**Hand-over after the visit to the shipyard integrator**

They need a gantry-hung six-axis robot that forms ship's hull plates by induction line heating: it draws hot lines on a plate, which bends as it cools. Torch crews do this by hand today, and skilled people are retiring. The integrator fits each machine into one yard's hall. Expect five a year.

**The work**
- Plates up to 15 mm thick, often already rolled to about 2 m radius. Lines anywhere in an area 2.5 m across the bay by 1.8 m along it.
- The inductor runs 5 mm off the plate and square to it. It must not touch the plate if the mains fail.
- Gantry moves between lines at 250 mm/s.
- The flange is ISO 9409-1-125-6-M10 and carries 165 kg anywhere in the arm's reach, since they will fit other heads later. The heating head is ours to supply.

**The hall**
- The bay is 7 m wide. Nothing may stand above 4.0 m, where the crane passes. That crane lifts 2 t.
- The concrete floor is not level.
- There is scale, quench water and heat from the plate. They work two shifts and have nobody for daily greasing.

**What they bring**
- Control cabinet with 400 V drives, 35 kW 25 kHz generator and chiller at 4 bar, all outside the fence on the left. Everything must connect at one place on the floor.
- The generator's water-cooled lead is 30 mm thick, the two cooling hoses 20 mm, the quench hose 10 mm. Water must stay out of electrical boxes.
- Stops follow IEC 60204-1.

**Our side**
The works cost should stay under 280,000 dollars, without what they bring. We are a robot builder; our largest mill takes pieces 1.9 m long, and the price leaves no room for sending large weldments out for machining.

## Design

**What the brief comes down to**

Three things matter: the arm's weight hung in front of a beam, 165 kg at full level reach, and a 5 mm gap that must survive a power cut. I estimate carriage, arm and payload at 1.7 t.

**Getting over the plate**

1. **The gantry covers the area.** The bridge travels 2,000 mm on floor tracks and the carriage 2,800 mm along the beam. The arm is left to follow the plate's curve. Raised runways would need four columns instead of two and would bar the sides to plates.

2. **The arm hangs in front of the beam, not under it.** Its mounting face is 2,720 mm up. With the beam above it, the stack would be 2,720 + 116 for bracket, guide and bed + 750 beam + 496 cable chain = 4.08 m, over the limit. In front, the chain's bend tops out at 3.55 m.

3. **The beam is a closed box**, 750 x 400 mm, of 20 mm plate at front and bottom and 12 mm at top and back. With the arm hanging, the offset twists it with 1.7 t x 9.81 x 0.96 m = 16 kN m. The box turns about 0.0001 rad at midspan, or 0.24 mm at the inductor, 2.4 m below. The same plates as an open section would be nearly 600 times softer in plain torsion.

4. **Beam and legs are separate lifts.** The beam weighs about 1.6 t and each leg nearly 0.6 t. A one-piece welded portal would be nearly 2.8 t, too much for the crane.

**Straight guides without a large mill**

5. The 5 m beam cannot be milled here, and outside milling goes against the cost aim. Size 45 rails therefore sit on 15 mm flat bars in 1,888 mm lengths, milled here, lined up on the beam and set in epoxy resin. The tracks come in the same lengths, levelled on grout.

6. The beam is levelled on four jack screws per column and bedded in 10 mm of poured resin. Its M16 screws have 5 mm of play all round, so an uneven floor or a leaning column does not strain the guides.

7. Each track has its own motor, 40:1 gearbox and module 4 rack; a third drives the carriage. At 250 mm/s the 80 mm pinion turns 1 rev/s and the motor about 2,400 rev/min, of 5,000 allowed. The carriage needs 1.7 kN for 1 m/s², against 5 kN rated. Even if the whole 7 t installation moved, travel would need 7 kN, which is its rating.

**An arm that hangs**

8. Links of 1,075 and 1,120 mm fold under the bracket. Base, turret, upper arm, elbow and wrist are ductile iron, hollow and stiff. Gear case and forearm are aluminium A356, to spare J2 and J3. The 165 kg alone put 165 x 9.81 x 1.055 m = 1.7 kN m on the forearm's root, or 9 MPa in its 156 mm tube with a 12 mm wall.

9. **Axis by axis**, need against continuous rating, with the load's centre in the flange's face:
   - J1's motor holds no weight. Bringing the payload to 100°/s in 1 s takes 165 x 2.8² x 1.75 = 2.3 kN m, plus the arm's share; 3.0 rated, 7.5 peak.
   - J2: about 9.1 kN m with the arm level; 7.0 rated, 17.5 peak.
   - J3: about 3.6 kN m; 4.4 rated.
   - J4 and J5: 165 x 9.81 x 0.245 = 0.40 kN m plus the wrist; 0.82 rated.
   - J6: 0.40 kN m with the load 250 mm off its axis; 0.50 rated.

   Each reducer carries its link on its own main bearings. J1's also take about 11 kN m of tilt at full reach, which its supplier must confirm. J5 has a second bearing on the far side.

10. **J2 needs a counterbalance** that takes at least 9.1 - 7.0 = 2.1 kN m with the arm level. It adds weight and cost to an arm that mostly hangs, and only the heavier heads call for it. With our 25 kg head, J2 needs 9.1 - 0.14 t x 9.81 x 2.46 m = 5.7 kN m even when level.

11. **The wrist's motors sit behind the elbow** and drive three concentric shafts. Three 10 kg motors at the wrist would add 30 x 9.81 x 1.12 = 330 N m to J3 and stand over the hot plate. The price is that the J5 and J6 trains also turn with the joints before them, which the controller must correct.

**Holding 5 mm**

12. The inductor is two flat turns of water-cooled copper tube in an iron powder core, faced with alumina cement. A laser sensor measures the gap. Four whisker switches guard the head or, set low, feel the plate first.

13. Every motor has a spring-applied brake. J2's holds 72 x 249 = 17.9 kN m, about twice the worst load. Suppressors empty the brake coils quickly; I estimate a drop below 3 mm.

**Water, power and signals on the move**

14. Everything starts beside the left track: cables at an inlet box, hoses and heating lead at a coupling block. Two chains bend at 225 mm, 7.5 times the thickest line. The free loops at the head bend to three diameters; the integrator has to say whether his lead and hoses allow that. Hoses run unbroken to the head and enter no electrical box.

15. The arm's motor cables pass through J1's hollow middle. The head's lines hang in a linked conduit, clamped at the carriage and at a spring balancer, and glide through a ring on the elbow.

**Making five a year**

- Gantry plates: S355, laser- or plasma-cut and welded, with no press tools. Carriage plate and mounting plate are milled after welding, so weld warp is cut away. A leg is 2.2 m long, too much for our mill, so its truck is milled before welding and its flatness is to be checked afterwards.
- Arm links: sand cast, all but the J5 cheek over cores, then milled. The shape needs draft and stock on machined faces.
- Shafts, gears and pins: turned, with ground journals and hardened teeth.
- Boxes and brackets: laser-cut; the folded ones bent.
- Bought: motors, reducers, rails, racks, mitre gears, chains, conduit, balancer and transformer.

**Putting it up and keeping it running**

1. Anchor the tracks; fit rails, racks and legs.
2. Lay the feed; level the beam, pour the resin, tighten.
3. Set the beam's beds; fit rails, carriage, covers and chain.
4. Hang base and turret, then upper arm, elbow, forearm and wrist.
5. Fit head, connector box, harness and conduit; zero each axis by its pin or gauge holes.

Grease cartridges feed the trucks and a battery pump the carriage. The inductor pulls out whole after two fittings and one screw.

**Check against the brief**

- Area 2.5 x 1.8 m: met on a flat plate by the gantry's travel, 2.8 x 2.0 m. The head must be swung up before the gantry runs past a curved plate's edges.
- Plates 15 mm thick: not shown; heating trials have to find the line speed and the bend it gives.
- Square to a 2 m radius at 5 mm: to be worked out for the plate's edges, within the joint limits that the head's lines set, then to be tested there.
- No touch on mains failure: to be tested.
- 165 kg anywhere: **missed**. With the arm straight, J2 carries it continuously only to about 50° from plumb; beyond that it relies on peak torque.
- 250 mm/s: met.
- Flange: met, six M10 on a 125 mm circle round an 80 mm recess.
- 7 m width: **missed** by the arm; met by the gantry, 6.23 m with the chain at its outer end. The arm can swing wider and needs soft limits there. They must be safety-rated, since with its 0.4 m long head it reaches 1.4 + 2.8 + 0.4 = 4.6 m from the bay's middle and people work at the cabinet; whether that cabinet offers them has to be asked.
- 4.0 m height: met, 3.55 m for the gantry and about 3.84 m for the head with the arm fully raised.
- 2 t lifts: met, 1.6 t.
- One connection place: met.
- Water out of electrical boxes: no hose enters one; sealing against spray to be tested.
- 400 V and 4 bar: motors and water circuit are laid out for them; cooling flow to be tested.
- No daily greasing: to be tested.
- Scale, heat and two shifts: bellows cover the beam's guides and scrapers clean the tracks'. Heat at the head's cables is to be tested, and the life of guides and reducers worked out before release.
- IEC 60204-1: planned as a category 1 stop; to be tested with the cabinet.
- 280,000 dollars: not costed; the parts list has to be priced before release. The unmilled beam and the bought reducers serve it; J2's counterbalance works against it.

Trade-offs I accept:
- The head's lines limit J1 to 25°, J4 to 45° and J6 to 75° either side of the working pose, and J5 to 80° from straight. The quench hose may come taut beyond J6's limit; that stays open until the soft limit is proven on the cabinet or the hose gets a longer loop.
- The forearm is located by both a spigot and a dowel. J5's two sides rely on two dowels to line up reducer and support bearing. Both need accurate boring.
- The free cut edges of the gantry's plates are ground to a 2 mm radius before painting, by a note on the drawings, which costs some shop hours. Left square, they can cut a fitter's hands, and paint lies thin on them.

**Still open, and not in the model below**
- Help for J2 with heavy heads: the counterbalance's force over J2's swing, its pivots on turret and upper arm and its way past the harness have to be worked out. Holds up release.
- Keeping the arm inside the bay: the integrator has to answer for the cabinet, and the arm's limits have to be worked out for each place of the carriage. Holds up release.

design.py (build123d, millimetres) builds the pieces and their assembly, and ends with product, the parts list, where each made piece names the folder of its shop programs. Part 1 of 6:

FILE: design.py
"""Gantry-hung six-axis robot that forms hull plates by induction line heating."""

import math
from collections import defaultdict
from contextlib import contextmanager
from functools import cache
from typing import NamedTuple

from build123d import *


# ---------------------------------------------------------------- skeleton
MOUNT_Z = 2720  # the arm's mounting face over the floor
SHOULDER_OUT, SHOULDER_DOWN = 330, 580
UPPER_ARM, ELBOW_OFFSET, FOREARM, WRIST_TO_FLANGE = 1075, 250, 1120, 245
SWIVEL, LEAN, DIP, ROLL, BEND, TWIST = 34, 62, 27.5, -6, 70, 52
J1_LIMIT, J2_LIMITS, J3_LIMITS = 170, (-65, 85), (-180, 70)  # where the padded stops touch
DRAFT, STOCK, LEAD_IN, SLIP = 1.5, 4, 0.8, 0.04  # castings' draft and stock; chamfer and play of pilots

# ---------------------------------------------------------------- gantry
SEGMENT, SKIM = 1890, 3  # tracks and rail beds come in lengths that the mill takes; the depth of a seat milled in plate
SAWN = SEGMENT - 2  # a gap lets the second length be placed by the rail's holes before it is anchored or bedded
TRACK_X, TRACK_Y, TRACK, TRACK_ASIDE, ANCHOR_SPAN = 2200, 700, (SAWN, 360, 40), 65, 300
TRUCK, COLUMN, COLUMN_WALL, CAP = (1400, 460), 350, 12, (560, 400)
CHOCK, CAP_HOLE, CAP_WASHER = 10, 26, (45, 17, 6)  # resin between cap and beam; 5 of play all round each screw, under a DIN 6340 washer
BEAM_FACE, BEAM_Z, BEAM_DEPTH, BEAM_HEIGHT = 760, 2305, 400, 750
BEAM_LENGTH, DIAPHRAGM_X = 5000, (-2480, -800, 800, 2480)
HEAVY, PLATE, BED, WEB, TRAY, SHEET = 40, 20, 15, 12, 8, 3  # stock thicknesses
TRAVEL, TRAVERSE = 1000, 1400  # each way from the middle
RAIL_LENGTH, RAIL_WIDTH, RAIL_HEIGHT, RAIL_Z = 3600, 45, 38, (2365, 2992)  # size 45 profile rail, ISO 12090-1
RAIL_PITCH, RAIL_SCREWS_EACH, RACK_SCREWS_EACH, RACK_HOLES_BACK = 105, 34, 10, 22
BEDS = {"Rail bed": (-60, 60), "Rack bed": (-180, 60)}  # their edges, from the lower and the upper rail
BLOCK, BLOCK_HOLES, BLOCK_X, BLOCK_Y = (140, 86, 70), 60, 250, 600
BLOCK_INLET, GREASE_LINE, CARTRIDGE_AT, ELBOW_OUTLET, FELT_AXLE = (92, 0, 52), 4, (490, -70), (18, 0, 15), 12
RACK_MODULE, RACK_TEETH, RACK_WIDTH, RACK_BACK, RACK_Z, RACK_ASIDE = 4, 240, 40, 35, 2882, 105
RACK_PINION_TEETH, PINION_FROM, GEARBOX_LENGTH, GEARBOX_SIDE, GEARBOX_PILOT, GEARBOX_RATIO = 20, 62, 150, 140, 112, 40
STOP, STOP_ASIDE, STOP_Z, BUFFER, ELBOW_BUFFER = (80, 60, 125), 80, 2600, (63, 50), (40, 25)
CARRIAGE_WIDTH, CARRIAGE_TOP = 740, 3075
BRACKET_WIDTH, BRACKET_FRONT, BRACKET_LIP = 720, -290, 125
BELLOWS_HEIGHT, BELLOWS_PLEAT, BELLOWS_FOLDS, BELLOWS_CUFF, BELLOWS_FROM, BELLOWS_TO = 116, 17, 112, 25, 345, 2475
JUNCTION, JUNCTION_AT = (360, 240, 285), (-120, 820)
CHAIN_PITCH, CHAIN_HEIGHT, CHAIN_SLOPE, CHAIN_Y, CHAIN_END, CHAIN_RISE_X = 75, 46, 25, 1164, 450, 1275
CHAIN_R, CHAIN_SIDE, CHAIN_PIN, DIVIDER, COMB_LENGTH = 225, 12, 12, 2.5, 40  # the bend is 7.5 diameters of the thickest line
TRAY_END, TRAY_WIDTH, CHAIN_GUIDE, TOW_T = 2950, 180, (4100, 6, 65), 5
FEED_X, FEED_Y, INLET_AT, RISER_Y, RISER_Z, RISER_ARM = -2750, 1400, (-2695, 850), 1130, (1200, 2220), (620, 60, WEB)
BUTTON, BUTTON_Z = 68, 1150
SIGN, SIGN_AT = (800, 246), (548, 2602)
PLATEN, PLATEN_SEAM, PLATEN_HOLE, PLATEN_PITCH = (1800, 1800), (125, 100), 48, 180
HULL_R, HULL_T, HULL_SKEW, HULL_LOW = 1750, 15, 19, (40, 230, 240)  # the work: radius, thickness, lie and lowest line
HULL_CORNERS = ((-860, -480), (1115, -340), (950, 1270), (-877, 1270))
TIMBER = (390, 260, 180)

# ---------------------------------------------------------------- arm, each link in its own frame
BASE_SIDE, BASE_FLANGE, BASE_R, BASE_SKIRT_R, BASE_HEIGHT, BASE_DECK, BASE_NECK, WALL = 530, 36, 252, 219, 275, 180, 266, 18
BOX, BOX_Z, BOX_PORT, PLUG_X, SPARE_X = (455, 225, 162), 109, 100, (-77, -2, 73, 148), (-175, -130)
BOARD, BOARD_X, BOARD_HOLES, STANDOFF = (110, 120, 1.6), -144, (100, 110), 12
BRAKE_PLUGS, SUPPLY_PLUG, KEYPAD_PLUG = tuple((14 * k - 36, -44) for k in range(6)), (-40, 50), (16, 50)
BOX_GASKET, BOX_GASKET_SQUEEZED, BOX_WINDOW, KEYPAD, BATTERY = 3, 2, (395, 124), (64, 120, 6), (32, 62)
J1_SEAT, TURRET_FLANGE_R, TURRET_R, TURRET_DECK, J1_MOTOR_FACE, J1_MOTOR_ANGLE = 280, 243, 195, 376, 420, 253
GUARD_T, SHELF_T = 4, 8
STOP_PIN_D, STOP_PIN_Z, STOP_PIN_TIP, PIN_HOLDER, PIN_HOLDER_R = 25, 252, 385, (110, 50, 50), 252
STOP_PAD, STOP_STUD, J1_PAD_R, J2_PAD_R, J2_PAD_Y, DOG_ANGLE, DOG_WIDTH = (32, 10), 15, 304, 223, 115, 130, 60
WING_Z, WING_OUT, ZERO_LUG_ANGLE = (118, 235), 210, 110
CABLE_TUBE_D, CABLE_BORE, TUBE_SEAL_D = 86, 80, 100
J2_SEAT, J2_MOTOR_FACE, J3_SEAT, J3_MOTOR_FACE = 85, -30, 95, -15
ARM_IN, ARM_OUT, ARM_WAIST, ARM_EDGE, SHOULDER_R, ELBOW_R, ARM_WALL, POCKET_FLOOR = 145, 265, 108, 14, 198, 150, 15, 207
CORE_HOLES_X, CORE_HOLE_D, EYE_Z = (350, 760), 72, -174
ELBOW_BARREL_R, MOTOR_WALL, CASE_FACE, CASE_NOSE = 167, 150, 172, 310
WALL_RIB_T, WALL_RIB_BACK, WALL_RIB_SWEEP = 16, 98, 90  # between the J5 and J6 motors a rib ties the top of their wall to the barrel
CASE_OUTLINE = ((-142, -144, 30), (135, -144, 30), (135, 126, 30), (-142, 126, 30))
FOREARM_R, FOREARM_TIP_R, FOREARM_FLANGE_R, FOREARM_WALL, FOREARM_SPIGOT = 78, 72, 97, 12, 146
NECK_LENGTH, NECK_R, WRIST_R, J5_SEAT, J6_SEAT, LAY_SHAFT_X = 150, 42, 61, 116, 188, 108
SIDE_CASE_R, SIDE_ROOM, SIDE_IN, SIDE_FLOOR, SIDE_OUT, COVER_T, CHEEK_IN, CHEEK_OUT, LUG_X = 72, 118, -61, -75, -106, 10, 150, 176, 146
FLANGE_D, FLANGE_CIRCLE, FLANGE_RECESS, FLANGE_BORE, DOWEL_D = 160, 125, 80, 40, 10  # ISO 9409-1-125-6-M10

# ---------------------------------------------------------------- gearing
MODULE, FACE_WIDTH, PINION_TEETH, WHEEL_TEETH, ROLL_WHEEL_TEETH = 2, 14, 26, 54, 74
J1_PINION_TEETH, CENTRE_GEAR_TEETH, J1_GEAR_Z, J1_FACE_WIDTH = 28, 112, 352, 20
MITRE_TEETH = {25: 34, 15: 20}  # by bore
KEY, KEY_LENGTH, KEY_SUNK = 5, 18, 2.5  # DIN 6885 A 5 x 5 x 18; the tubes' walls take no larger key, so mitre gears and J4 reducer are keyed to order
KEY_FROM_TIP, FLOAT = {15: 10, 25: 19, 40: 10}, 1  # by journal; the J5 shaft is located in the wrist, and its tail bearing floats this much each way; the J4 shaft has as much end play
SHAFT_SHOULDER, CENTRE_HOLES = 9, {19: (6, 18), 32: (12, 28)}  # a motor's shaft end: its shoulder over the flange, and its tapped centre hole, DIN 332-2
END_WASHERS = {15: (18, 6.4, 1.6), 19: (25, 6.6, 4), 32: (37, 13, 3)}  # by shaft; the first and the last are ISO 7093
NESTS = {"6002": (4.5, 0), "6005": (6, FLOAT)}  # a tail bearing in the wheel round it: how deep it lies, and its float between floor and circlip
RELIEF, SNAP_RING = 3, (27.5, 24.5, 1.2)  # a recess in that floor clears the inner ring, and in the J5 wheel takes a snap ring SW 25
RING_NUT, RING_NUT_PITCH, MITRE_SHIM = (33, 25, 6), 1, (21, 15.1, 1)  # the shim, DIN 988, is chosen to set the J6 mitre gears' backlash
NOSE_BEARING_X, NECK_BEARING_X, CROSS_BEARINGS, SIDE_GEAR_FROM = 270, -82, (41, 61), 77
BEARINGS = {"6002": (15, 32, 9, 20.4), "6005": (25, 47, 12, 32), "6008": (40, 68, 15, 50), "6810": (50, 65, 7, 56)}
CIRCLIPS = {32: (33.7, 1.2, 3.2), 47: (49.5, 1.75, 4.4)}  # DIN 472, by bore: groove, thickness, breadth
SPACERS = {"Cross spacer": (20, 15.1, 7), "Mitre spacer": (32, 25.1, 5)}  # their lengths set the mitre gears' backlash
TIGHT = 0.01  # journals are ground to k5, or to g5 where a hub or bearing slides on, and housings bored to M6
SEATS = {size: outside - TIGHT for size, (_, outside, _, _) in BEARINGS.items()}
CORD, CORD_SEAT, GASKET, GASKET_SQUEEZED = 1.5, 2.1, 1, 0.8  # an O-ring is squeezed 18% in the chamfer round a motor's pilot

# ---------------------------------------------------------------- heating head and dress pack
HEAD_T, HEAD_SPAN, PROBE_R, PROBE_LENGTH, PROBE_WIDTH, PROBE_T, SWITCH_Z, WHISKER_TIP = 15, (460, 340), 148, 300, 50, 4, 220, 375
TRANSFORMER_D, TRANSFORMER_END, DISC_D, DISC_X, COIL_FACE, COIL_TUBE = 86, 120, 120, -26, 400, 8
COIL_RADII, COIL_BEND, COIL_LEAD, COIL_SOCKET, CROSSOVER = (18, 25, 32, 39), 12, 12, 34, 40  # the outer end climbs back over the turns at this angle
STEM_D, STEM_BORE, STEM_SOCKET, SWITCH_SETTING = 25, 19, 16, 35
CEMENT_UNDER, CEMENT_OVER, CORE_T, STUD_WASHER, LEG_STRIP = 2, 1, 7, (9, 4.3, 0.5), (18.8, 1.5)
LEAD_ANGLE, LEAD_R, LEAD_END, LEAD_SOCKET_D, WATER_ANGLES = 150, 150, 85, 42, {"flow": 235, "return": 45}
TRAIL, PYROMETER_BEHIND, NOZZLE_BEHIND, GAP_SENSOR_AT = 215, 85, 150, (95, 42)  # the heat line leaves the coil on this bearing
DRESS_Z, DRESS_T, DRESS_FOOT_Z, RING_X, RING_Y, RING_Z = 415, 10, 376, 295, (150, -350), 535
CONDUIT_R, LINK_PITCH, RING_R, RING_AXIS = 58, 37, 82, (0.72, -0.62, -0.3)
GLIDE = 0.5  # the conduit's play in the elbow ring
HARNESS_D, HARNESS_GAP, CLAMP = 30, 36, (36, 110, 48)
CLAMP_SLEEVE, WRIST_CLAMP_SLANT = (8.5, 6.5, 17), 45  # steel carries the screws' preload through a plastic clamp; the lines leave the wrist aslant, and wind round J6

# ---------------------------------------------------------------- screws: pitch, clearance hole, head, counterbore
# All are of class 12.9, set with thread-locking compound; on and in cast aluminium they are tightened as for class 8.8.
METRIC = {3: (0.5, 3.4, 5.5, 6.5), 4: (0.7, 4.5, 7, 8), 5: (0.8, 5.5, 8.5, 10), 6: (1, 6.6, 10, 11), 8: (1.25, 9, 13, 15), 10: (1.5, 11, 16, 18),
          12: (1.75, 13.5, 18, 20), 16: (2, 17.5, 24, 26), 20: (2.5, 22, 30, 33)}
WASHERS = {8: (16, 1.6), 10: (20, 2)}  # captive under the head, ISO 10644


class Servo(NamedTuple):
    """An AC servo motor with brake and absolute encoder: flange face at z = 0, shaft toward +z."""
    name: str
    sold_as: str
    side: float
    length: float
    flange: float
    pilot: float
    circle: float
    screw: int
    shaft: float
    reach: float
    key: float
    kg: float


class Reducer(NamedTuple):
    """A cycloidal reducer with its own main bearings: the case seats at z = 0, the output face looks toward +z."""
    name: str
    rating: str
    ratio: float
    flange_d: float
    flange: float
    circle: float
    screws: int
    screw: int
    body_d: float
    back: float
    out: float
    out_d: float
    input_d: float
    crank_r: float
    kg: float


LARGE = Servo("Large motor", "AC servo motor 400 V 5.5 kW 35 N m (100 peak), 180 frame, oil seal, 24 V brake 72 N m, absolute encoder", 180, 265, 20, 114.3, 200, 12, 32, 54, 10, 28)
SMALL = Servo("Small motor", "AC servo motor 400 V 2.5 kW 8 N m (24 peak) to 5000 rpm, 110 frame, oil seal, 24 V brake 14 N m, absolute encoder", 110, 280, 14, 95, 130, 8, 19, 55, 6, 10)
R1 = Reducer("J1", "hollow cycloidal reducer 3100 N m", 40, 400, 35, 370, 16, 12, 335, 50, 70, 290, 110, 102, 68)
R2 = Reducer("J2", "cycloidal reducer 7000 N m", 249, 390, 35, 360, 24, 12, 335, 60, 70, 280, 48, 76, 90)
R3 = Reducer("J3", "cycloidal reducer 4400 N m", 185, 325, 30, 302, 16, 12, 278, 52, 60, 236, 48, 66, 50)
R4 = Reducer("J4", "sealed hollow cycloidal reducer 890 N m", 45, 190, 20, 172, 12, 8, 150, 32, 40, 124, 54, 0, 10)
R5 = Reducer("J5", "cycloidal reducer 890 N m", 63, 190, 20, 172, 12, 8, 150, 32, 40, 124, 25, 35, 10)
R6 = Reducer("J6", "cycloidal reducer 500 N m", 61, 160, 16, 146, 12, 6, 130, 26, 34, 110, 15, 30, 6)


def along_x(x, y=0, z=0, way=1):
    return Plane((x, y, z), (0, 1, 0), (way, 0, 0))


def along_y(y, x=0, z=0, way=1):
    return Plane((x, y, z), (1, 0, 0), (0, way, 0))


def along_z(z, x=0, y=0, way=1):
    return Plane((x, y, z), (1, 0, 0), (0, 0, way))


def polar(r, angle):
    return r * math.cos(math.radians(angle)), r * math.sin(math.radians(angle))


def ring(d, count, start=0):
    return tuple(polar(d / 2, start + 360 * k / count) for k in range(count))


def corners(a, b, x=0, y=0):
    return tuple((x + i * a / 2, y + j * b / 2) for i, j in ((1, 1), (-1, 1), (-1, -1), (1, -1)))


def row(pitch, count, y=0):
    return tuple((pitch * (k - (count - 1) / 2), y) for k in range(count))


class Holes(NamedTuple):
    """Like holes that go down from a plane; a counterbore of sink_d rises sink above it."""
    on: Plane
    at: tuple
    d: float
    depth: float
    through: bool = True
    tap: bool = False
    ream: bool = False
    sink_d: float = 0
    sink: float = 0
    fine: float = 0  # the pitch of a fine thread

    def within(self, place):
        return self._replace(on=Plane(place.inverse() * self.on.location))


class Screws(NamedTuple):
    """Like screws across a joint face; the heads stand grip above it."""
    on: Plane
    at: tuple
    d: int
    length: int
    grip: float
    washer: bool = False

    def clear(self, sink=0):
        sink_d, under = (WASHERS[self.d][0] + 2, WASHERS[self.d][1]) if self.washer else (METRIC[self.d][3], 0)
        return Holes(self.on.offset(self.grip - under), self.at, METRIC[self.d][1], self.grip - under, sink_d=sink_d, sink=sink)

    def tapped(self, through=0):
        depth = through or math.ceil(self.length - self.grip + 2 * METRIC[self.d][0])
        return Holes(self.on, self.at, self.d, depth, through=bool(through), tap=True)

    def moved(self, place):
        return self._replace(on=Plane(place * self.on.location))


class Dowels(NamedTuple):
    """Like pins across a joint face, pressed into the piece under it."""
    on: Plane
    at: tuple
    d: int
    length: int
    sunk: float

    def under(self, through=0):
        return Holes(self.on, self.at, self.d, through or self.sunk + 1, through=bool(through), ream=True)

    def over(self, through=0):
        facing = Plane(self.on.origin, self.on.x_dir, -self.on.z_dir)
        return Holes(facing, tuple((x, -y) for x, y in self.at), self.d, through or self.length - self.sunk + 1, through=bool(through), ream=True)

    def moved(self, place):
        return self._replace(on=Plane(place * self.on.location))


class Seat(NamedTuple):
    """A round machined face or bore that rises from its floor; fit is the height of a pilot's chamfered mouth."""
    on: Plane
    d: float
    rise: float
    fit: float = 0
    spigot: float = 0
    behind: bool = False  # the back of a flange or a groove in a bore, reached from the side
    lead: float = LEAD_IN


class Flat(NamedTuple):
    """An oblong machined pad, with the cutter's radius in its corners."""
    on: Plane
    length: float
    width: float
    rise: float
    corner: float = 10


# ---------------------------------------------------------------- lines through the gantry and their diameters
MOTOR_CABLES = {"power": 13, "encoder": 11}
WET_LINES = {"quench": 10, "return": 20, "flow": 20, "heating": 30}  # the heating lead is water-cooled
ARM_LINES = {f"arm {k}": 24 for k in (1, 2, 3, 4)}
CARRIAGE_LINES = {"sensors": 8, "earth": 9, **ARM_LINES, **{f"traverse {kind}": d for kind, d in MOTOR_CABLES.items()}}
LEG_LINES = {side: {**{f"{side} travel {kind}": d for kind, d in MOTOR_CABLES.items()}, f"{side} stop": 8} for side in ("left", "right")}
LINES = {"bridge earth": 9, **LEG_LINES["left"], **LEG_LINES["right"], **dict(reversed((WET_LINES | CARRIAGE_LINES).items()))}


class Comb(NamedTuple):
    """Lines that run along x side by side, each in a lane of its own, in a cable chain or a clamp."""
    lines: tuple
    inside: float

    @property
    def width(self):
        return self.inside + 2 * CHAIN_SIDE

    @property
    def walls(self):
        free, walls = self.inside - 2 * SHEET - DIVIDER * len(self.lines), [SHEET - self.inside / 2]
        for line in self.lines:
            walls.append(walls[-1] + DIVIDER + free * LINES[line] / sum(map(LINES.get, self.lines)))
        return walls

    @property
    def lanes(self):
        return {line: (a + b) / 2 for line, a, b in zip(self.lines, self.walls, self.walls[1:])}

    @property
    def screws(self):
        return Screws(Plane.XY, tuple((0, side * (self.width / 2 - 8)) for side in (-1, 1)), 6, 25, CLAMP_SLEEVE[2])


# In both chains each line has over a fifth of its diameter to spare.
TRAVERSE_COMB, TRAVEL_COMB = Comb((*WET_LINES, *CARRIAGE_LINES), 300), Comb(tuple(LINES), 425)
CLAMPS = {"Riser clamp": TRAVEL_COMB, "Tray clamp": TRAVERSE_COMB, "Hose clamp": Comb(tuple(WET_LINES), 110), "Beam clamp": Comb(tuple(LEG_LINES["right"]), 54),
          "Wrist clamp": Comb(("earth", "quench", "sensors", "flow", "heating", "return"), 123)}


# ---------------------------------------------------------------- frames of the links
BASE = Pos(0, 0, MOUNT_Z) * Rot(180, 0, 0)
TURRET = BASE * Rot(0, 0, SWIVEL - 90)
ARM = TURRET * Pos(SHOULDER_OUT, 0, SHOULDER_DOWN) * Rot(0, -90 - LEAN, 0)
ELBOW = ARM * Pos(UPPER_ARM, 0, 0) * Rot(0, 90 + LEAN - DIP, 0)
FORE = ELBOW * Pos(0, 0, ELBOW_OFFSET)
WRIST = FORE * Pos(FOREARM, 0, 0) * Rot(-ROLL, 0, 0)
SWING = WRIST * Rot(0, -BEND, 0)
HEAD = SWING * Pos(WRIST_TO_FLANGE, 0, 0) * Rot(0, 90, 0) * Rot(0, 0, TWIST)
WORLD = Location()

RACK_PITCH, PINION_R = math.pi * RACK_MODULE, RACK_MODULE * RACK_PINION_TEETH / 2
BEAM_Y, BEAM_MID = BEAM_FACE + BEAM_DEPTH / 2, BEAM_Z + BEAM_HEIGHT / 2
TRACK_SEAT, BED_SEAT, RIDE = TRACK[2] - SKIM, BED - SKIM, BLOCK[2] - SKIM  # under a rail; from its seat to the plate on its blocks
TRUCK_Z, CARRIAGE_BACK, BRACKET_Z = TRACK_SEAT + RIDE, BEAM_FACE - BED_SEAT - RIDE, MOUNT_Z - SKIM
CARRIAGE_FACE, COLUMN_LENGTH = CARRIAGE_BACK - HEAVY, BEAM_Z - CHOCK - PLATE - TRUCK_Z - HEAVY
FLANGE_WIDTH = BEAM_DEPTH - PLATE - WEB
TRACKS = [Pos(side * TRACK_X, TRACK_Y, TRACK_SEAT) * Rot(0, 0, 90) for side in (-1, 1)]
BEAM_FRONT, BEAM_SEAT, CARRIAGE = [along_y(y, way=-1).location for y in (BEAM_FACE, BEAM_FACE - BED_SEAT, CARRIAGE_BACK)]
BEAM_BOTTOM = Pos(0, BEAM_FACE + PLATE + FLANGE_WIDTH / 2, BEAM_Z)
TRUCK_DRIVE, CARRIAGE_DRIVE = (-24 * RACK_PITCH, RACK_ASIDE + PINION_R), (0, RACK_Z + PINION_R)
ROOF, INLET = Pos(*JUNCTION_AT, CARRIAGE_TOP), Pos(*INLET_AT, TRAY)
BEAM_TOP, BEAM_REAR, COLUMN_SIDE = BEAM_Z + BEAM_HEIGHT, BEAM_FACE + BEAM_DEPTH, -TRACK_X - COLUMN / 2


class Chain(NamedTuple):
    """A cable chain that runs along x; its course is (x, z, slope) from the fixed end to the moving one."""
    place: Location
    comb: Comb
    links: int
    course: tuple

    @property
    def ends(self):
        return [self.place * Pos(x - CHAIN_HEIGHT, 0, z - CHAIN_HEIGHT / 2) for x, z, _ in (self.course[0], self.course[-1])]


def chain_bend(x, sweep):
    return [(x + polar(CHAIN_R, a)[1], CHAIN_LOW + CHAIN_R - polar(CHAIN_R, a)[0], a) for a in [sweep * k / 4 for k in range(5)]]


# The traverse chain's upper run glides over the lower one and rises to the bend; the travel chain's carries itself.
CHAIN_LOW, CHAIN_HIGH, TRAVERSE_LINKS, TRAVEL_LINKS = CHAIN_HEIGHT / 2, 1.5 * CHAIN_HEIGHT + 3, 80, 25
CHAIN_RAMP = (CHAIN_LOW + CHAIN_R + polar(CHAIN_R, CHAIN_SLOPE)[0] - CHAIN_HIGH) / polar(1, CHAIN_SLOPE)[1]
TRAVERSE_BEND = CHAIN_RISE_X + polar(CHAIN_RAMP, CHAIN_SLOPE)[0] + polar(CHAIN_R, CHAIN_SLOPE)[1]
LOWER_RUN = TRAVERSE_LINKS * CHAIN_PITCH - math.radians(180 + CHAIN_SLOPE) * CHAIN_R - CHAIN_RAMP - (CHAIN_RISE_X - CHAIN_END)
TRAVERSE_CHAIN = Chain(Pos(0, CHAIN_Y, BEAM_TOP), TRAVERSE_COMB, TRAVERSE_LINKS, (
    (TRAVERSE_BEND - LOWER_RUN, CHAIN_LOW, 0), *chain_bend(TRAVERSE_BEND, 180 + CHAIN_SLOPE),
    (*tuple(Vector(CHAIN_RISE_X, CHAIN_HIGH) + polar(CHAIN_PITCH / 2, CHAIN_SLOPE))[:2], 180 + CHAIN_SLOPE),
    (CHAIN_RISE_X - CHAIN_PITCH / 2, CHAIN_HIGH, 180), (CHAIN_END, CHAIN_HIGH, 180)))
TRAVEL_CHAIN = Chain(Pos(FEED_X, FEED_Y, TRAY) * Rot(0, 0, 90), TRAVEL_COMB, TRAVEL_LINKS, (
    (0, CHAIN_LOW, 0), *chain_bend((TRAVEL_LINKS * CHAIN_PITCH - math.pi * CHAIN_R) / 2, 180), (0, CHAIN_LOW + 2 * CHAIN_R, 180)))
TOW_Z = TRAVEL_CHAIN.ends[1].position.Z
RISER_CLAMPS = [Plane((FEED_X, RISER_Y - CHAIN_LOW, z), (0, 0, -1), (0, 1, 0)).location for z in RISER_Z]
TRAY_CLAMP, HOSE_CLAMP = TRAVERSE_CHAIN.place * Pos(60 - BEAM_LENGTH / 2, 0), ROOF * Pos(300, -120, PLATE) * Rot(0, 0, 90)
BEAM_CLAMPS = [along_y(BEAM_REAR, x, BEAM_TOP - 200).location for x, _ in row(1260, 4)]
COUPLING = TRAVEL_CHAIN.place * Pos(-450, 260) * Rot(0, 0, 180)
BRIDGE_EARTH, ROOF_EARTH = Pos(COLUMN_SIDE - 70, BEAM_Y + 60, TOW_Z) * Rot(0, 0, -90), Pos(190, -180, PLATE)  # bare spots for the earth leads
BOX_EARTH, HEAD_EARTH = Pos(170, 0, SHEET), along_z(0, -30, -165, -1).location
MOUNT_EARTH, BASE_EARTH = along_y(BRACKET_FRONT, 228, MOUNT_Z + 8, -1).location * Rot(0, 0, 115), along_x(BOX[0] / 2, 50, 40).location
OILER = along_y(CARRIAGE_BACK, CARRIAGE_WIDTH / 2, 2830, -1).location
BOX_BACK = along_y(BASE_NECK, z=BOX_Z)
J1_MOTOR = polar(MODULE * (J1_PINION_TEETH + CENTRE_GEAR_TEETH) / 2, J1_MOTOR_ANGLE)
J4_SEAT = FOREARM - NECK_LENGTH - R4.out
GUARD = along_z(J1_MOTOR_FACE, J1_MOTOR[0], -232)
STOP_PIN = along_y(-PIN_HOLDER_R - PIN_HOLDER[1] / 2, 0, STOP_PIN_Z, -1)
PYROMETER_AT, NOZZLE_AT = [(DISC_X + x, y) for x, y in (polar(PYROMETER_BEHIND, TRAIL), polar(NOZZLE_BEHIND, TRAIL))]

# Where each reducer's case sits in its housing, and its output face in the next link
R1_CASE, R1_OUT = along_z(J1_SEAT, way=-1), along_z(J1_SEAT - R1.out, way=-1)
R2_CASE, R2_OUT = along_y(J2_SEAT, SHOULDER_OUT, SHOULDER_DOWN), along_y(J2_SEAT + R2.out)
R3_CASE, R3_OUT = along_y(J3_SEAT), along_y(J3_SEAT + R3.out, UPPER_ARM)
R4_CASE, R4_OUT = along_x(J4_SEAT), along_x(-NECK_LENGTH)
R5_CASE, R5_OUT = along_y(J5_SEAT), along_y(J5_SEAT + R5.out)
R6_CASE, R6_OUT = along_x(J6_SEAT), along_z(J6_SEAT + R6.out - WRIST_TO_FLANGE)
M1, M2, M3 = along_z(J1_MOTOR_FACE, *J1_MOTOR, -1), along_y(J2_MOTOR_FACE, SHOULDER_OUT, SHOULDER_DOWN), along_y(J3_MOTOR_FACE)


def nest_floor(size):
    return sum(NESTS[size]) + BEARINGS[size][2]


class WristDrive(NamedTuple):
    """One of the three concentric drives: where its motor stands, its wheel, and its shaft."""
    angle: float
    teeth: int
    wheel_x: float
    hub_end: float
    hub_d: float
    nests: str
    journal: float
    bar: float
    bore: float
    rear_shoulder: float
    front_shoulder: float
    tip: float

    @property
    def motor(self):
        return along_x(MOTOR_WALL, *polar(MODULE * (self.teeth + PINION_TEETH) / 2, self.angle))

    @property
    def tail(self):
        return self.wheel_x + (nest_floor(self.nests) if self.nests else 0) + 0.5

    @property
    def spacer(self):
        """Between the wheel's hub and the tail bearing: diameter, bore and length."""
        _, _, width, race = next(sizes for sizes in BEARINGS.values() if sizes[0] == self.journal)
        return round(race), self.journal + 0.1, self.rear_shoulder - width - self.hub_end

    @property
    def keys(self):
        return self.hub_end - KEY_LENGTH / 2 - 0.5 * (not self.nests), self.tip - KEY_FROM_TIP[self.journal]


WRIST_DRIVES = {
    "J4": WristDrive(223, ROLL_WHEEL_TEETH, 229, NOSE_BEARING_X, 52, "6005", 40, 45, 31, 285, J4_SEAT - R4.back - FLOAT, J4_SEAT - FLOAT),
    "J5": WristDrive(35, WHEEL_TEETH, 196, 231, 40, "6002", 25, 29, 18, 247, FOREARM + NECK_BEARING_X, FOREARM - 36),
    "J6": WristDrive(145, WHEEL_TEETH, 175, 195, 30, "", 15, 16, 0, 209.5, FOREARM - 35, FOREARM - 14.5),
}

# ---------------------------------------------------------------- screwed joints
RAIL_SCREWS = Screws(Plane.XY, row(RAIL_PITCH, RAIL_SCREWS_EACH), 12, 35, 21)
RACK_SCREWS = Screws(Plane.XY, row(3 * RAIL_PITCH, RACK_SCREWS_EACH, -RACK_HOLES_BACK), 8, 45, 31)
RACK_DOWEL = Dowels(Plane.XY, ((-SEGMENT / 2, -RACK_HOLES_BACK),), DOWEL_D, 24, 11)  # one pin places a rack along its shoulder; the screws' friction carries the thrust
BED_RAIL_SCREWS, BED_RACK_SCREWS = [s._replace(on=along_z(-BED_SEAT), length=s.length + BED, grip=s.grip + BED_SEAT) for s in (RAIL_SCREWS, RACK_SCREWS)]
BLOCK_SCREWS = Screws(along_z(BLOCK[2]), corners(BLOCK_HOLES, BLOCK_HOLES), 10, 55, HEAVY - SKIM)
GEARBOX_SCREWS = Screws(along_z(0, way=-1), ring(165, 4, 45), 10, 35, 15)
CAP_SCREWS = Screws(along_z(0, way=-1), corners(470, 240) + row(470, 2), 16, 55, CHOCK + PLATE + CAP_WASHER[2])
CAP_JACKS = Screws(along_z(0, way=-1), corners(470, 330), 12, 50, 50)  # their tips carry the beam until the resin has set
SIGN_SCREWS = Screws(Plane.XY, corners(SIGN[0] - 30, SIGN[1] - 30), 6, 16, SHEET)
JUNCTION_SCREWS = Screws(along_z(PLATE), corners(JUNCTION[0] + 30, JUNCTION[1] - 60), 8, 16, SHEET)
INLET_SCREWS = JUNCTION_SCREWS._replace(on=Plane.XY, length=10)
TOW_SCREWS = Screws(along_z(CHAIN_HEIGHT, -13), TRAVERSE_COMB.screws.at, 6, 16, TOW_T)
TOW_FOOT_SCREWS = Screws(along_z(CARRIAGE_TOP + PLATE - TRAVERSE_CHAIN.ends[1].position.Z, -20, -245), row(56, 2), 8, 20, TOW_T)
EARTH_SCREW = Screws(Plane.XY, ((0, 0),), 6, 10, 1.5)
BUTTON_SCREWS = Screws(along_x(-COLUMN / 2, 0, BUTTON_Z, -1), ((24, 24), (-24, -24)), 5, 16, 6)
OILER_SCREWS = Screws(along_x(0, 0, HEAVY / 2), row(90, 2), 8, 20, SHEET)
LUBRICATOR_SCREWS = Screws(along_z(-8, 150), ((0, 58), (0, -58)), 6, 16, 6)
BASE_SCREWS = Screws(Plane.XY, corners(470, 360) + corners(360, 470), 20, 65, BASE_FLANGE - 2)
BASE_DOWELS = Dowels(Plane.XY, ((240, 130), (-240, -130)), 16, 40, 20)
BOX_SCREWS = Screws(Plane.XY, corners(160, 90), 8, 16, SHEET)
PANEL_SCREWS = Screws(along_z(BOX[1] - SHEET - BOX_GASKET_SQUEEZED), corners(BOX[0] - 36, BOX[2] - 40), 5, 12, SHEET + BOX_GASKET_SQUEEZED)
SOCKET_SCREWS = Screws(Plane.XY, ((16, 51.5), (-16, -51.5)), 5, 12, 5)  # size 16 B housing, 103 x 32
SPARE_SCREWS = Screws(along_z(BOX[1]), tuple((x, y) for x in SPARE_X for y in (56, 38, 4, -14)), 5, 10, 0)  # they blank two spare places
BOARD_SCREWS = Screws(along_z(STANDOFF, BOARD_X), corners(*BOARD_HOLES), 3, 8, BOARD[2])
GUARD_SCREWS = Screws(Plane.XY, row(140, 2, -22), 8, 16, GUARD_T)
SHELF_SCREWS = Screws(along_z(J1_SEAT, way=-1), tuple(polar(232, -a) for a in (105, 135, 165)), 6, 20, SHELF_T)
CLAMP_SCREWS = Screws(Plane.XY, ((0, 45), (0, -45)), 8, 20, 8)
SHELF_CLAMP_SCREWS = CLAMP_SCREWS._replace(length=16)
CASE_SCREWS = Screws(along_x(CASE_FACE), ((70, 112), (0, 112), (-70, 112), (-129, 46), (-73, -131), (10, -128), (100, -110), (121, -40)), 10, 35, 18, True)
CASE_DOWELS = Dowels(along_x(CASE_FACE), ((55, -128), (-118, 108)), DOWEL_D, 24, 11)  # a round pin places the gear case and a diamond pin clocks it
DIAMOND_LAND, DIAMOND_WAIST = 1.5, 8  # the diamond pin's head: the width of its two lands, and its size along the line of the pins
FOREARM_SCREWS = Screws(along_x(CASE_NOSE), ring(176, 12, 15), 8, 35, 15.6, True)
FOREARM_DOWEL = Dowels(along_x(CASE_NOSE), ring(172, 1), DOWEL_D, 24, 11)
LUG_SCREWS = Screws(along_y(CHEEK_IN, LUG_X), corners(44, 50), 12, 35, 14)
LUG_DOWELS = Dowels(LUG_SCREWS.on, ring(50, 2, 90), 12, 30, 15)  # they line up the two sides of J5, and share its torque
COVER_SCREWS = Screws(along_y(SIDE_OUT, LAY_SHAFT_X / 2, way=-1), corners(LAY_SHAFT_X, 131) + row(LAY_SHAFT_X + 131, 2), 5, 20, COVER_T + GASKET_SQUEEZED)
WRIST_CLAMP = COVER_SCREWS.on.offset(COVER_SCREWS.grip).location * Pos(-LAY_SHAFT_X / 2, 0) * Rot(0, 0, WRIST_CLAMP_SLANT)
END_SCREW = Screws(Plane.XY, ((0, 0),), 6, 12, END_WASHERS[15][2])
INPUT_SCREW = Screws(along_z(LARGE.reach), ((0, 0),), 12, 35, 15)
PINION_SCREWS = {"J1": 25, "J4": 45, "J5": 20, "J6": 20}  # lengths; each clamps its pinion against the shoulder of the motor's shaft
HOLDER_SCREWS = Screws(along_z(J1_SEAT, 0, -PIN_HOLDER_R, -1), row(72, 2), 16, 80, PIN_HOLDER[2])
KEYPAD_SCREWS, BATTERY_SCREWS = [Screws(along_x(-BOX[0] / 2, 0, z, -1), row(span, 2), 5, 12, 4) for z, span in ((150, 106), (80, 48))]
TOOL_SCREWS = Screws(Plane.XY, ring(FLANGE_CIRCLE, 6), 10, 30, HEAD_T)
TRANSFORMER_SCREWS = Screws(along_z(HEAD_T), tuple(polar(r, LEAD_ANGLE + side * a) for r, a in ((82, 120), (146, 12)) for side in (-1, 1)), 6, 16, 5)
PROBE_SCREWS = Screws(along_z(HEAD_T, PROBE_R - 28), corners(22, 28), 6, 16, PROBE_T)
SWITCH_SCREWS = Screws(along_x(PROBE_R + PROBE_T, 0, SWITCH_Z), ((15, 30), (-15, -30)), 5, 45, 34)  # EN 50041, 30 x 60
SPLITTER_SCREWS = Screws(along_z(0, -195, way=-1), ((0, 32), (0, -32)), 5, 35, 26)
HOSE_CLIP = along_z(0, -48, 140, -1).location * Rot(0, 0, -20)
HOSE_CLIP_SCREWS = Screws(Plane(HOSE_CLIP), ((0, 24), (0, -24)), 6, 16, 5)
DRESS_SCREWS = Screws(along_z(DRESS_FOOT_Z, 128, -10), corners(28, 80), 10, 65, DRESS_Z + DRESS_T - DRESS_FOOT_Z)
FOOT_SCREWS = Screws(Plane.XY, row(76, 2), 8, 16, 8)
RING_SCREWS = Screws(Plane.XY, ring(120, 2, math.degrees(math.atan2(RING_AXIS[1], RING_AXIS[0]))), 8, 16, 8)
OUTPUT_SCREWS = {
    R1: Screws(Plane.XY, ring(250, 12, 15), 16, 50, 28),
    R2: Screws(Plane.XY, ring(246, 18, 10), 16, 70, 50),
    R3: Screws(Plane.XY, tuple(polar(96, group + step) for group in (0, 120, 240) for step in (-27, -9, 9, 27)), 16, 70, 50),
    R4: Screws(along_z(0, way=-1), ring(94, 6), 10, 90, R4.back + R4.out),
    R5: Screws(Plane.XY, ring(104, 12, 15), 8, 25, 11),
    R6: Screws(Plane.XY, ring(96, 12, 15), 6, 25, 16),
}
DOWEL_AT = (polar(FLANGE_CIRCLE / 2, 90),)
SHELF_CLAMPS = [Pos(*polar(305, a), J1_SEAT) * Rot(0, 0, a - 90) for a in (162, 108)]
ARM_CLAMPS = [along_y(ARM_OUT - 2, x, z).location for x, z in ((235, -45), (770, 0))]
ELBOW_PAD = along_y(139, (MOTOR_WALL + CASE_FACE) / 2, 315).location
ELBOW_CLAMP = ELBOW_PAD * Pos(76, 95, SHELF_T) * Rot(0, 0, 45)


def case_screws(r):
    """They pass the case's flange from the output side."""
    thread = (2.5 if r is R4 else 1.7) * r.screw  # longer in the aluminium forearm
    return Screws(Plane.XY, ring(r.circle, r.screws, 180 / r.screws), r.screw, 5 * round((r.flange + thread) / 5), r.flange)


def motor_screws(m):
    return Screws(along_z(0, way=-1), ring(m.circle, 4, 45), m.screw, 5 * math.ceil((m.flange + 1.25 * m.screw) / 5), m.flange)


def motor_taps(m, place):
    """Blind, so that no grease gets past the O-ring."""
    screws = motor_screws(m).moved(place)
    return screws.tapped()._replace(depth=math.ceil(screws.length - screws.grip + 1.5 * METRIC[m.screw][0]))


def grease_ports(wall, *faces):
    """M10 x 1: grease goes in at one and comes out at the other."""
    return tuple(Holes(on, ((0, 0),), 10, wall, tap=True, fine=1) for on in faces)


def stud_hole(on):
    return Holes(on, ((0, 0),), 10, STOP_STUD + 2, through=False, tap=True)


def zero_hole(axis, r, angle):
    """One of a pair across a joint, which a two-pin gauge enters only at that axis's zero."""
    return Holes(Plane(axis.from_local_coords(polar(r, angle)), axis.z_dir, axis.x_dir.rotate(Axis((0, 0, 0), axis.z_dir), angle)), ((0, 0),), 6, 6, through=False, ream=True)


# ---------------------------------------------------------------- features
CUT = Mode.SUBTRACT


def outline(*points):
    """A polygon; a third number rounds that corner."""
    area = sum(a[0] * b[1] - a[1] * b[0] for a, b in zip(points, points[1:] + points[:1]))
    with BuildSketch() as sketch:
        Polygon(*[p[:2] for p in (points if area > 0 else points[::-1])], align=None)
        for p in points:
            if len(p) > 2:
                fillet(sketch.vertices().sort_by_distance((*p[:2], 0))[0], p[2])
    return sketch.sketch


def oblong(x0, x1, y0, y1, r=0):
    return outline(*[(x, y, r) if r else (x, y) for x, y in ((x0, y0), (x1, y0), (x1, y1), (x0, y1))])


def centred(length, width, r=0):
    return oblong(-length / 2, length / 2, -width / 2, width / 2, r)


def discs(d, *at):
    with BuildSketch() as sketch:
        with Locations(*(at or [(0, 0)])):
            Circle(d / 2)
    return sketch.sketch


def belt(*circles):
    """The outline of a band laid anticlockwise round circles (x, y, r); it passes behind one of negative radius."""
    spans = []
    for a, b in zip(circles, circles[1:] + circles[:1]):
        normal = math.atan2(b[1] - a[1], b[0] - a[0]) - math.acos((a[2] - b[2]) / math.dist(a[:2], b[:2]))
        spans.append([Vector(c[0] + c[2] * math.cos(normal), c[1] + c[2] * math.sin(normal)) for c in (a, b)])
    with BuildSketch() as sketch:
        with BuildLine():
            for (start, end), (onward, _) in zip(spans, spans[1:] + spans[:1]):
                Line(start, end)
                TangentArc(end, onward, tangent=end - start)
        make_face()
    return sketch.sketch


def prism(sketch, z0, z1, on=Plane.XY, mode=Mode.ADD, taper=0):
    """An extrusion from z0 to z1; with taper it narrows toward z1."""
    if z1 < z0:
        on, sketch, z0, z1 = Plane(on.origin, on.x_dir, -on.z_dir), sketch.mirror(Plane.XZ), -z0, -z1
    faces = [f if f.normal_at().Z > 0 else -f for f in sketch.faces()]
    add(on.offset(z0).location * extrude(faces, z1 - z0, dir=(0, 0, 1), taper=taper, mode=Mode.PRIVATE), mode=mode)


def drafted(sketch, z0, parting, z1, on=Plane.XY, draft=DRAFT):
    prism(sketch, parting, z0, on, taper=draft)
    prism(sketch, parting, z1, on, taper=draft)


def turned(*profile, on=Plane.XY, mode=Mode.ADD):
    """A revolve of (radius, z) points."""
    revolve(Plane(on.origin, on.x_dir, -on.y_dir) * outline(*profile), Axis(on.origin, on.z_dir), mode=mode)


def sleeve(d, bore, z0, z1, on=Plane.XY, mode=Mode.ADD):
    turned((bore / 2, z0), (d / 2, z0), (d / 2, z1), (bore / 2, z1), on=on, mode=mode)


def stud_profile(spigot_d, spigot, d, length):
    """A bar with a spigot under its shoulder, as (radius, z)."""
    return (spigot_d / 2 - 1, -spigot), (spigot_d / 2, 2 - spigot), (spigot_d / 2, 0), (d / 2, 0), (d / 2, length - 1), (d / 2 - 1, length)


def tap_drill(d):
    return round(d - METRIC[d][0], 1)


def drill_size(holes):
    return holes.d - holes.fine if holes.fine else tap_drill(holes.d) if holes.tap else holes.d - 0.3 * holes.ream


def drilled_depth(holes):
    return holes.depth + (3 * METRIC[holes.d][0] if holes.tap else 0.5)


def machine(*cuts):
    """Takes seats, flats and holes out of the piece that is being built."""
    for cut in cuts:
        if isinstance(cut, Flat):
            prism(centred(cut.length, cut.width, cut.corner), 0, cut.rise, cut.on, CUT)
        elif isinstance(cut, Seat):
            r, s = cut.d / 2, cut.spigot / 2
            sleeve(cut.d, cut.spigot, 0, cut.rise, cut.on, CUT)
            if cut.fit and s:
                turned((s + 1, cut.fit - LEAD_IN - 1), (s + 1, cut.fit), (s - LEAD_IN, cut.fit), on=cut.on, mode=CUT)
            elif cut.fit:
                turned((r - 1, cut.fit - cut.lead - 1), (r + cut.lead, cut.fit), (r - 1, cut.fit), on=cut.on, mode=CUT)
        else:
            r = cut.d / 2
            mouth = [(0, cut.sink), (cut.sink_d / 2, cut.sink), (cut.sink_d / 2, 0)] if cut.sink else [(0, 0)]
            end = [(0, -cut.depth)]
            if not cut.through:
                core, deep = drill_size(cut) / 2, drilled_depth(cut)
                end = [(core, -cut.depth), (core, -deep), (0, -deep - core / math.tan(math.radians(59)))]
            tool = Solid.revolve((Plane.XZ * outline(*mouth, (r, 0), (r, -cut.depth), *end)).face(), 360, Axis.Z)
            add([cut.on.location * Pos(*p) * tool for p in cut.at], mode=CUT)


def fold(path, thickness, width, on):
    """A strip along a centre line, bent to an inside radius of one thickness."""
    points = [Vector(*p) for p in path]
    normals = [(b - a).normalized().cross(Vector(0, 0, -1)) for a, b in zip(points, points[1:])]
    sides = []
    for side in (1, -1):
        edge = [tuple(points[0] + normals[0] * side * thickness / 2)[:2]]
        for p, a, b in zip(points[1:], normals, normals[1:]):
            edge.append((*tuple(p + (a + b) * side * thickness / 2)[:2], thickness * (1 if a.cross(b).Z * side > 0 else 2)))
        sides += [*edge, tuple(points[-1] + normals[-1] * side * thickness / 2)[:2]][::side]
    prism(outline(*sides), -width / 2, width / 2, on)


@cache
def spur(module, teeth):
    """Involute teeth of 20 degrees, each thinned by a twentieth of the module for backlash; the first stands on +x."""
    pitch_r, pressure = module * teeth / 2, math.radians(20)
    base, root, tip = pitch_r * math.cos(pressure), pitch_r - 1.25 * module, pitch_r + module

    def half(r):
        roll = math.acos(base / max(r, base))
        return math.degrees((math.pi / 2 - 0.05) / teeth + math.tan(pressure) - pressure - math.tan(roll) + roll)

    low = max(base, root)
    with BuildSketch() as sketch:
        edges = []
        for k in range(teeth):
            a = 360 * k / teeth
            for side in (-1, 1):
                edges.append(Edge.make_three_point_arc(*[polar(r, a + side * half(r)) for r in (low, (low + tip) / 2, tip)]))
                if low > root:
                    edges.append(Edge.make_line(*[polar(r, a + side * half(r)) for r in (root, low)]))
            edges.append(Edge.make_line(polar(tip, a - half(tip)), polar(tip, a + half(tip))))
            edges.append(Edge.make_line(polar(root, a + half(root)), polar(root, a + 360 / teeth - half(root))))
        make_face(edges)
    return sketch.sketch


def keyway_top(bore):
    """DIN 6885 hub depths: from the axis to the keyway's floor."""
    return bore / 2 + (3.3 if round(bore) == LARGE.shaft else 2.8)


def keyed_bore(bore, key, z0, z1):
    sleeve(bore, 0, z0, z1, mode=CUT)
    prism(oblong(0, keyway_top(bore), -key / 2, key / 2), z0, z1, mode=CUT)


def key_shape(width, length):
    with BuildSketch() as sketch:
        SlotOverall(length, width, rotation=90)
    return sketch.sketch


def key_seat(d, z):
    prism(key_shape(KEY - 2 * TIGHT, KEY_LENGTH), 0, KEY, along_x(d / 2 - KEY_SUNK, 0, z), CUT)


def circlip_groove(bore, behind):
    """Just outside a bearing's face, which that plane looks into."""
    groove, t, _ = CIRCLIPS[bore]
    return Seat(behind.offset(-t - 0.1), groove, t + 0.1, behind=True)


def reducer_seats(r, on, outside, room):
    """The joint face and pilot bore for a reducer's case."""
    return Seat(on, outside, 12), Seat(on.offset(-room), r.body_d, room, fit=room)

# ---------------------------------------------------------------- gantry, welded from plate
def long_seat(y0, y1):
    """A shallow groove along a track or bed; rail and rack are pushed against its shoulders."""
    return Flat(along_z(0, 0, (y0 + y1) / 2), SEGMENT + 30, y1 - y0, SKIM)


SEGMENT_RAIL = RAIL_SCREWS._replace(at=row(RAIL_PITCH, SEGMENT // RAIL_PITCH))
SEGMENT_RACK = RACK_SCREWS._replace(at=row(3 * RAIL_PITCH, SEGMENT // (3 * RAIL_PITCH), -RACK_HOLES_BACK))
SEGMENT_DOWEL = RACK_DOWEL._replace(at=((0, -RACK_HOLES_BACK),))
# A pin through truck and track, or through carriage and beam, finds that axis's zero and squares the bridge.
TRAVEL_ZERO, TRAVERSE_ZERO, ZERO_PIN = (-100, -55), (-296, 2504), 16
ANCHORS = row(SEGMENT / 3, 3, TRACK_ASIDE - ANCHOR_SPAN / 2) + row(SEGMENT / 3, 3, TRACK_ASIDE + ANCHOR_SPAN / 2)  # M20, clear of pinion and end stops
TRACK_CUTS = (Holes(along_z(SKIM), ANCHORS, METRIC[20][1], TRACK[2]), long_seat(-RAIL_WIDTH / 2 - 5, RAIL_WIDTH / 2), long_seat(RACK_ASIDE - RACK_BACK, RACK_ASIDE + 2 * PINION_R + 8),
              SEGMENT_RAIL.tapped(), SEGMENT_RACK.moved(Pos(0, RACK_ASIDE)).tapped(), SEGMENT_DOWEL.moved(Pos(0, RACK_ASIDE)).under(),
              Holes(along_z(SKIM, SEGMENT / 2), (TRAVEL_ZERO,), ZERO_PIN, TRACK[2], ream=True))


@cache
def track_blank():
    with BuildPart() as part:
        prism(Pos(0, TRACK_ASIDE) * centred(*TRACK[:2]), -TRACK_SEAT, SKIM)
    return part.part


@cache
def make_track():  # levelled in line on grout
    with BuildPart() as part:
        add(track_blank())
        machine(*TRACK_CUTS)
    return part.part


# No mill here takes the beam: its milled beds are lined up on a straightedge and set in epoxy chocking resin, which fills the weldment's warp
BED_RACK = Pos(0, RACK_Z - RAIL_Z[1])
BED_RAIL_HOLES, BED_RACK_HOLES = [s._replace(grip=BED_SEAT).moved(Pos(0, 0, -BED_SEAT)).clear() for s in (SEGMENT_RAIL, SEGMENT_RACK.moved(BED_RACK))]
BED_JACKS = {name: Holes(along_z(SKIM), row(800, 3, low + 15) + row(800, 3, high - 15), 8, BED, tap=True) for name, (low, high) in BEDS.items()}  # for jack screws while the resin sets
BED_CUTS = {"Rail bed": (BED_JACKS["Rail bed"], long_seat(-RAIL_WIDTH / 2, RAIL_WIDTH / 2 + 5), BED_RAIL_HOLES),
            "Rack bed": (BED_JACKS["Rack bed"], long_seat(BED_RACK.position.Y - RACK_BACK, RAIL_WIDTH / 2), BED_RAIL_HOLES, BED_RACK_HOLES, SEGMENT_DOWEL.moved(BED_RACK).under(BED_SEAT))}


@cache
def bed_blank(name):
    with BuildPart() as part:
        prism(oblong(-SAWN / 2, SAWN / 2, *BEDS[name]), -BED_SEAT, SKIM)
    return part.part


@cache
def make_bed(name):
    with BuildPart() as part:
        add(bed_blank(name))
        machine(*BED_CUTS[name])
    return part.part


def drive_place(at):
    return along_z(HEAVY - SKIM, *at, -1).location


def drive_cuts(at):
    """The gearbox's face and pilot bore, which sets the pinion's mesh."""
    return (Flat(along_z(HEAVY - SKIM, *at), GEARBOX_SIDE + 10, GEARBOX_SIDE + 10, SKIM), Seat(along_z(HEAVY - SKIM + 1, *at, -1), GEARBOX_PILOT, HEAVY - SKIM + 1, fit=HEAVY - SKIM + 1),
            GEARBOX_SCREWS.moved(drive_place(at)).tapped())


def fixing_holes(at):
    """They hold a heavy plate on the mill's table."""
    return Holes(along_z(HEAVY), at, 8, HEAVY)


def block_cuts(x, y, aside):
    """A guide block's seat; when it is set aside, its near wall is the block's shoulder."""
    return Flat(along_z(SKIM, x, y + 5 * aside, -1), BLOCK[0] + 50, BLOCK[1] + 10, SKIM), BLOCK_SCREWS.moved(Pos(x, y, -RIDE)).clear()


FELT_AT = (TRUCK_DRIVE[0] - 10 * RACK_PITCH, TRUCK_DRIVE[1])
TRUCK_GREASE = Holes(along_z(HEAVY), (*row(2 * CARTRIDGE_AT[0], 2, CARTRIDGE_AT[1]), FELT_AT), 10, HEAVY, tap=True, fine=1)  # a cartridge above; an elbow or the felt pinion's axle below
TRUCK_CUTS = (fixing_holes(corners(TRUCK[0] - 80, TRUCK[1])), *[cut for x in (-BLOCK_Y, BLOCK_Y) for cut in block_cuts(x, 0, 1)], *drive_cuts(TRUCK_DRIVE), TRUCK_GREASE,
              Holes(along_z(HEAVY), (TRAVEL_ZERO,), ZERO_PIN, HEAVY, ream=True))


@cache
def truck_blank():
    with BuildPart() as part:
        prism(centred(TRUCK[0], TRUCK[1] + 60, 20), 0, HEAVY)
        prism(discs(GEARBOX_PILOT - 2 * STOCK, TRUCK_DRIVE), 0, HEAVY, mode=CUT)
    return part.part


@cache
def make_truck():
    with BuildPart() as part:
        add(truck_blank())
        machine(*TRUCK_CUTS)
    return part.part


COLUMN_HOLES = Holes(along_x(COLUMN / 2, 0, 150), ((0, 0),), 12, COLUMN_WALL), BUTTON_SCREWS.tapped(COLUMN_WALL)


@cache
def make_column():
    with BuildPart() as part:
        prism(centred(COLUMN, COLUMN, 2 * COLUMN_WALL), 0, COLUMN_LENGTH)
        prism(centred(COLUMN - 2 * COLUMN_WALL, COLUMN - 2 * COLUMN_WALL, COLUMN_WALL), 0, COLUMN_LENGTH, mode=CUT)
        machine(*COLUMN_HOLES)
    return part.part


@cache
def make_column_gusset():
    with BuildPart() as part:
        prism(outline((25, 0), (560, 0), (560, 30), (30, 900), (0, 900), (0, 25)), 0, PLATE)
    return part.part


CAP_HOLES = (CAP_JACKS.tapped(PLATE),)


@cache
def make_column_cap():
    with BuildPart() as part:
        prism(centred(*CAP, 15), 0, PLATE)
        prism(discs(CAP_HOLE, *CAP_SCREWS.at), 0, PLATE, mode=CUT)
        machine(*CAP_HOLES)
    return part.part


@cache
def make_cap_chock():  # cast between the levelled beam and a leg that stands free on its blocks, so that no warp, lean or error of gauge strains the guides
    with BuildPart() as part:
        prism(centred(*CAP, 15), 0, CHOCK)
        prism(discs(CAP_HOLE, *CAP_SCREWS.at), 0, CHOCK, mode=CUT)
        prism(discs(METRIC[CAP_JACKS.d][1], *CAP_JACKS.at), 0, CHOCK, mode=CUT)
    return part.part


BEAM_FRONT_HOLES = (*[BED_RAIL_SCREWS.moved(Pos(0, z - BEAM_MID, PLATE + BED_SEAT)).tapped(PLATE) for z in RAIL_Z],
                    BED_RACK_SCREWS.moved(Pos(0, RACK_Z - BEAM_MID, PLATE + BED_SEAT)).tapped(PLATE),
                    Holes(along_z(PLATE, 0, -BEAM_MID), (TRAVERSE_ZERO,), ZERO_PIN, PLATE, ream=True),
                    SIGN_SCREWS.moved(Pos(SIGN_AT[0], SIGN_AT[1] - BEAM_MID, PLATE)).tapped(PLATE))


@cache
def make_beam_front():
    with BuildPart() as part:
        prism(centred(BEAM_LENGTH, BEAM_HEIGHT), 0, PLATE)
        machine(*BEAM_FRONT_HOLES)
    return part.part


BEAM_BOTTOM_HOLES = tuple(CAP_SCREWS.moved(Pos(x, BEAM_Y, BEAM_Z)).tapped(PLATE).within(BEAM_BOTTOM) for x in (-TRACK_X, TRACK_X))


@cache
def make_beam_bottom():
    with BuildPart() as part:
        prism(centred(BEAM_LENGTH, FLANGE_WIDTH), 0, PLATE)
        machine(*BEAM_BOTTOM_HOLES)
    return part.part


BEAM_LID = BEAM_BOTTOM * Pos(0, 0, BEAM_HEIGHT - WEB)
BEAM_BACK, TRAY_PLACE = along_y(BEAM_REAR - WEB, 0, BEAM_MID).location, Pos(0, BEAM_REAR, BEAM_TOP - TRAY)
BEAM_TOP_HOLES, TRAY_HOLES = [tuple(TRAVERSE_COMB.screws._replace(at=(at,)).moved(seat).tapped(t).within(plate) for seat in (TRAY_CLAMP, TRAVERSE_CHAIN.ends[0]))
                              for at, t, plate in zip(TRAVERSE_COMB.screws.at, (WEB, TRAY), (BEAM_LID, TRAY_PLACE))]
BEAM_BACK_HOLES = tuple(CLAMPS["Beam clamp"].screws.moved(at).tapped(WEB).within(BEAM_BACK) for at in BEAM_CLAMPS)


@cache
def make_beam_top():
    with BuildPart() as part:
        prism(centred(BEAM_LENGTH, FLANGE_WIDTH), 0, WEB)
        machine(*BEAM_TOP_HOLES)
    return part.part


@cache
def make_beam_back():
    with BuildPart() as part:
        prism(centred(BEAM_LENGTH, BEAM_HEIGHT), 0, WEB)
        machine(*BEAM_BACK_HOLES)
    return part.part


@cache
def make_chain_tray():  # widens and lengthens the beam's top under the cable chain
    half = BEAM_LENGTH / 2
    with BuildPart() as part:
        prism(outline((-half, 0), (half, 0), (half, -TRAY_WIDTH), (TRAY_END, -TRAY_WIDTH), (TRAY_END, TRAY_WIDTH), (-half, TRAY_WIDTH, 10)), 0, TRAY)
        machine(*TRAY_HOLES)
    return part.part


@cache
def make_chain_guide():  # a wall of the trough in which the chain glides
    with BuildPart() as part:
        prism(centred(*CHAIN_GUIDE[:2]), 0, CHAIN_GUIDE[2])
    return part.part


TOW_LOW, TOW_HIGH = TOW_FOOT_SCREWS.on.origin.Z + TOW_T / 2, CHAIN_HEIGHT + TOW_T / 2
TOW_FOLD = ((-270, TOW_LOW), (-200, TOW_LOW), (-200, TOW_HIGH), (TRAVERSE_COMB.width / 2, TOW_HIGH)), TOW_T, 80, Plane.YZ.offset(-20)
TOW_HOLES = TOW_SCREWS.clear(), TOW_FOOT_SCREWS.clear()


@cache
def make_tow_bracket():  # reaches over the trough's wall to the chain's moving end
    with BuildPart() as part:
        fold(*TOW_FOLD)
        machine(*TOW_HOLES)
    return part.part


TOW_ARM = Pos(COLUMN_SIDE, BEAM_Y, TOW_Z - WEB)
TOW_ARM_HOLES = tuple(screws.moved(at).tapped(WEB).within(TOW_ARM) for screws, at in ((TRAVEL_COMB.screws, TRAVEL_CHAIN.ends[1]), (EARTH_SCREW, BRIDGE_EARTH)))


@cache
def make_tow_arm():  # from the left column to the travel chain's moving end
    tip, rear = FEED_X - TRAVEL_COMB.width / 2 - COLUMN_SIDE - 10, FEED_Y - BEAM_Y - CHAIN_HEIGHT + COMB_LENGTH / 2
    with BuildPart() as part:
        prism(outline((0, -60), (0, 150), (-130, rear, 10), (tip, rear, 10), (tip, rear - 70, 10)), 0, WEB)
        machine(*TOW_ARM_HOLES)
    return part.part


RISER_HOLES = TRAVEL_COMB.screws.moved(Pos(FEED_X - COLUMN_SIDE, 0, WEB) * Rot(0, 0, 90)).tapped(WEB)


@cache
def make_riser_arm():  # holds the lines on their way up the left column
    with BuildPart() as part:
        prism(oblong(-RISER_ARM[0], 0, -RISER_ARM[1] / 2, RISER_ARM[1] / 2), 0, RISER_ARM[2])
        machine(RISER_HOLES)
    return part.part


FEED = Pos(FEED_X, FEED_Y)
FEED_ANCHORS = ((-310, -670), (-310, -90), *row(400, 2, 1400))
FEED_HOLES = (*[screws.moved(at).tapped(TRAY).within(FEED) for screws, at in ((TRAVEL_COMB.screws, TRAVEL_CHAIN.ends[0]), (CLAMPS["Hose clamp"].screws, COUPLING), (INLET_SCREWS, INLET))],
              Holes(along_z(TRAY), FEED_ANCHORS, METRIC[20][1], TRAY))
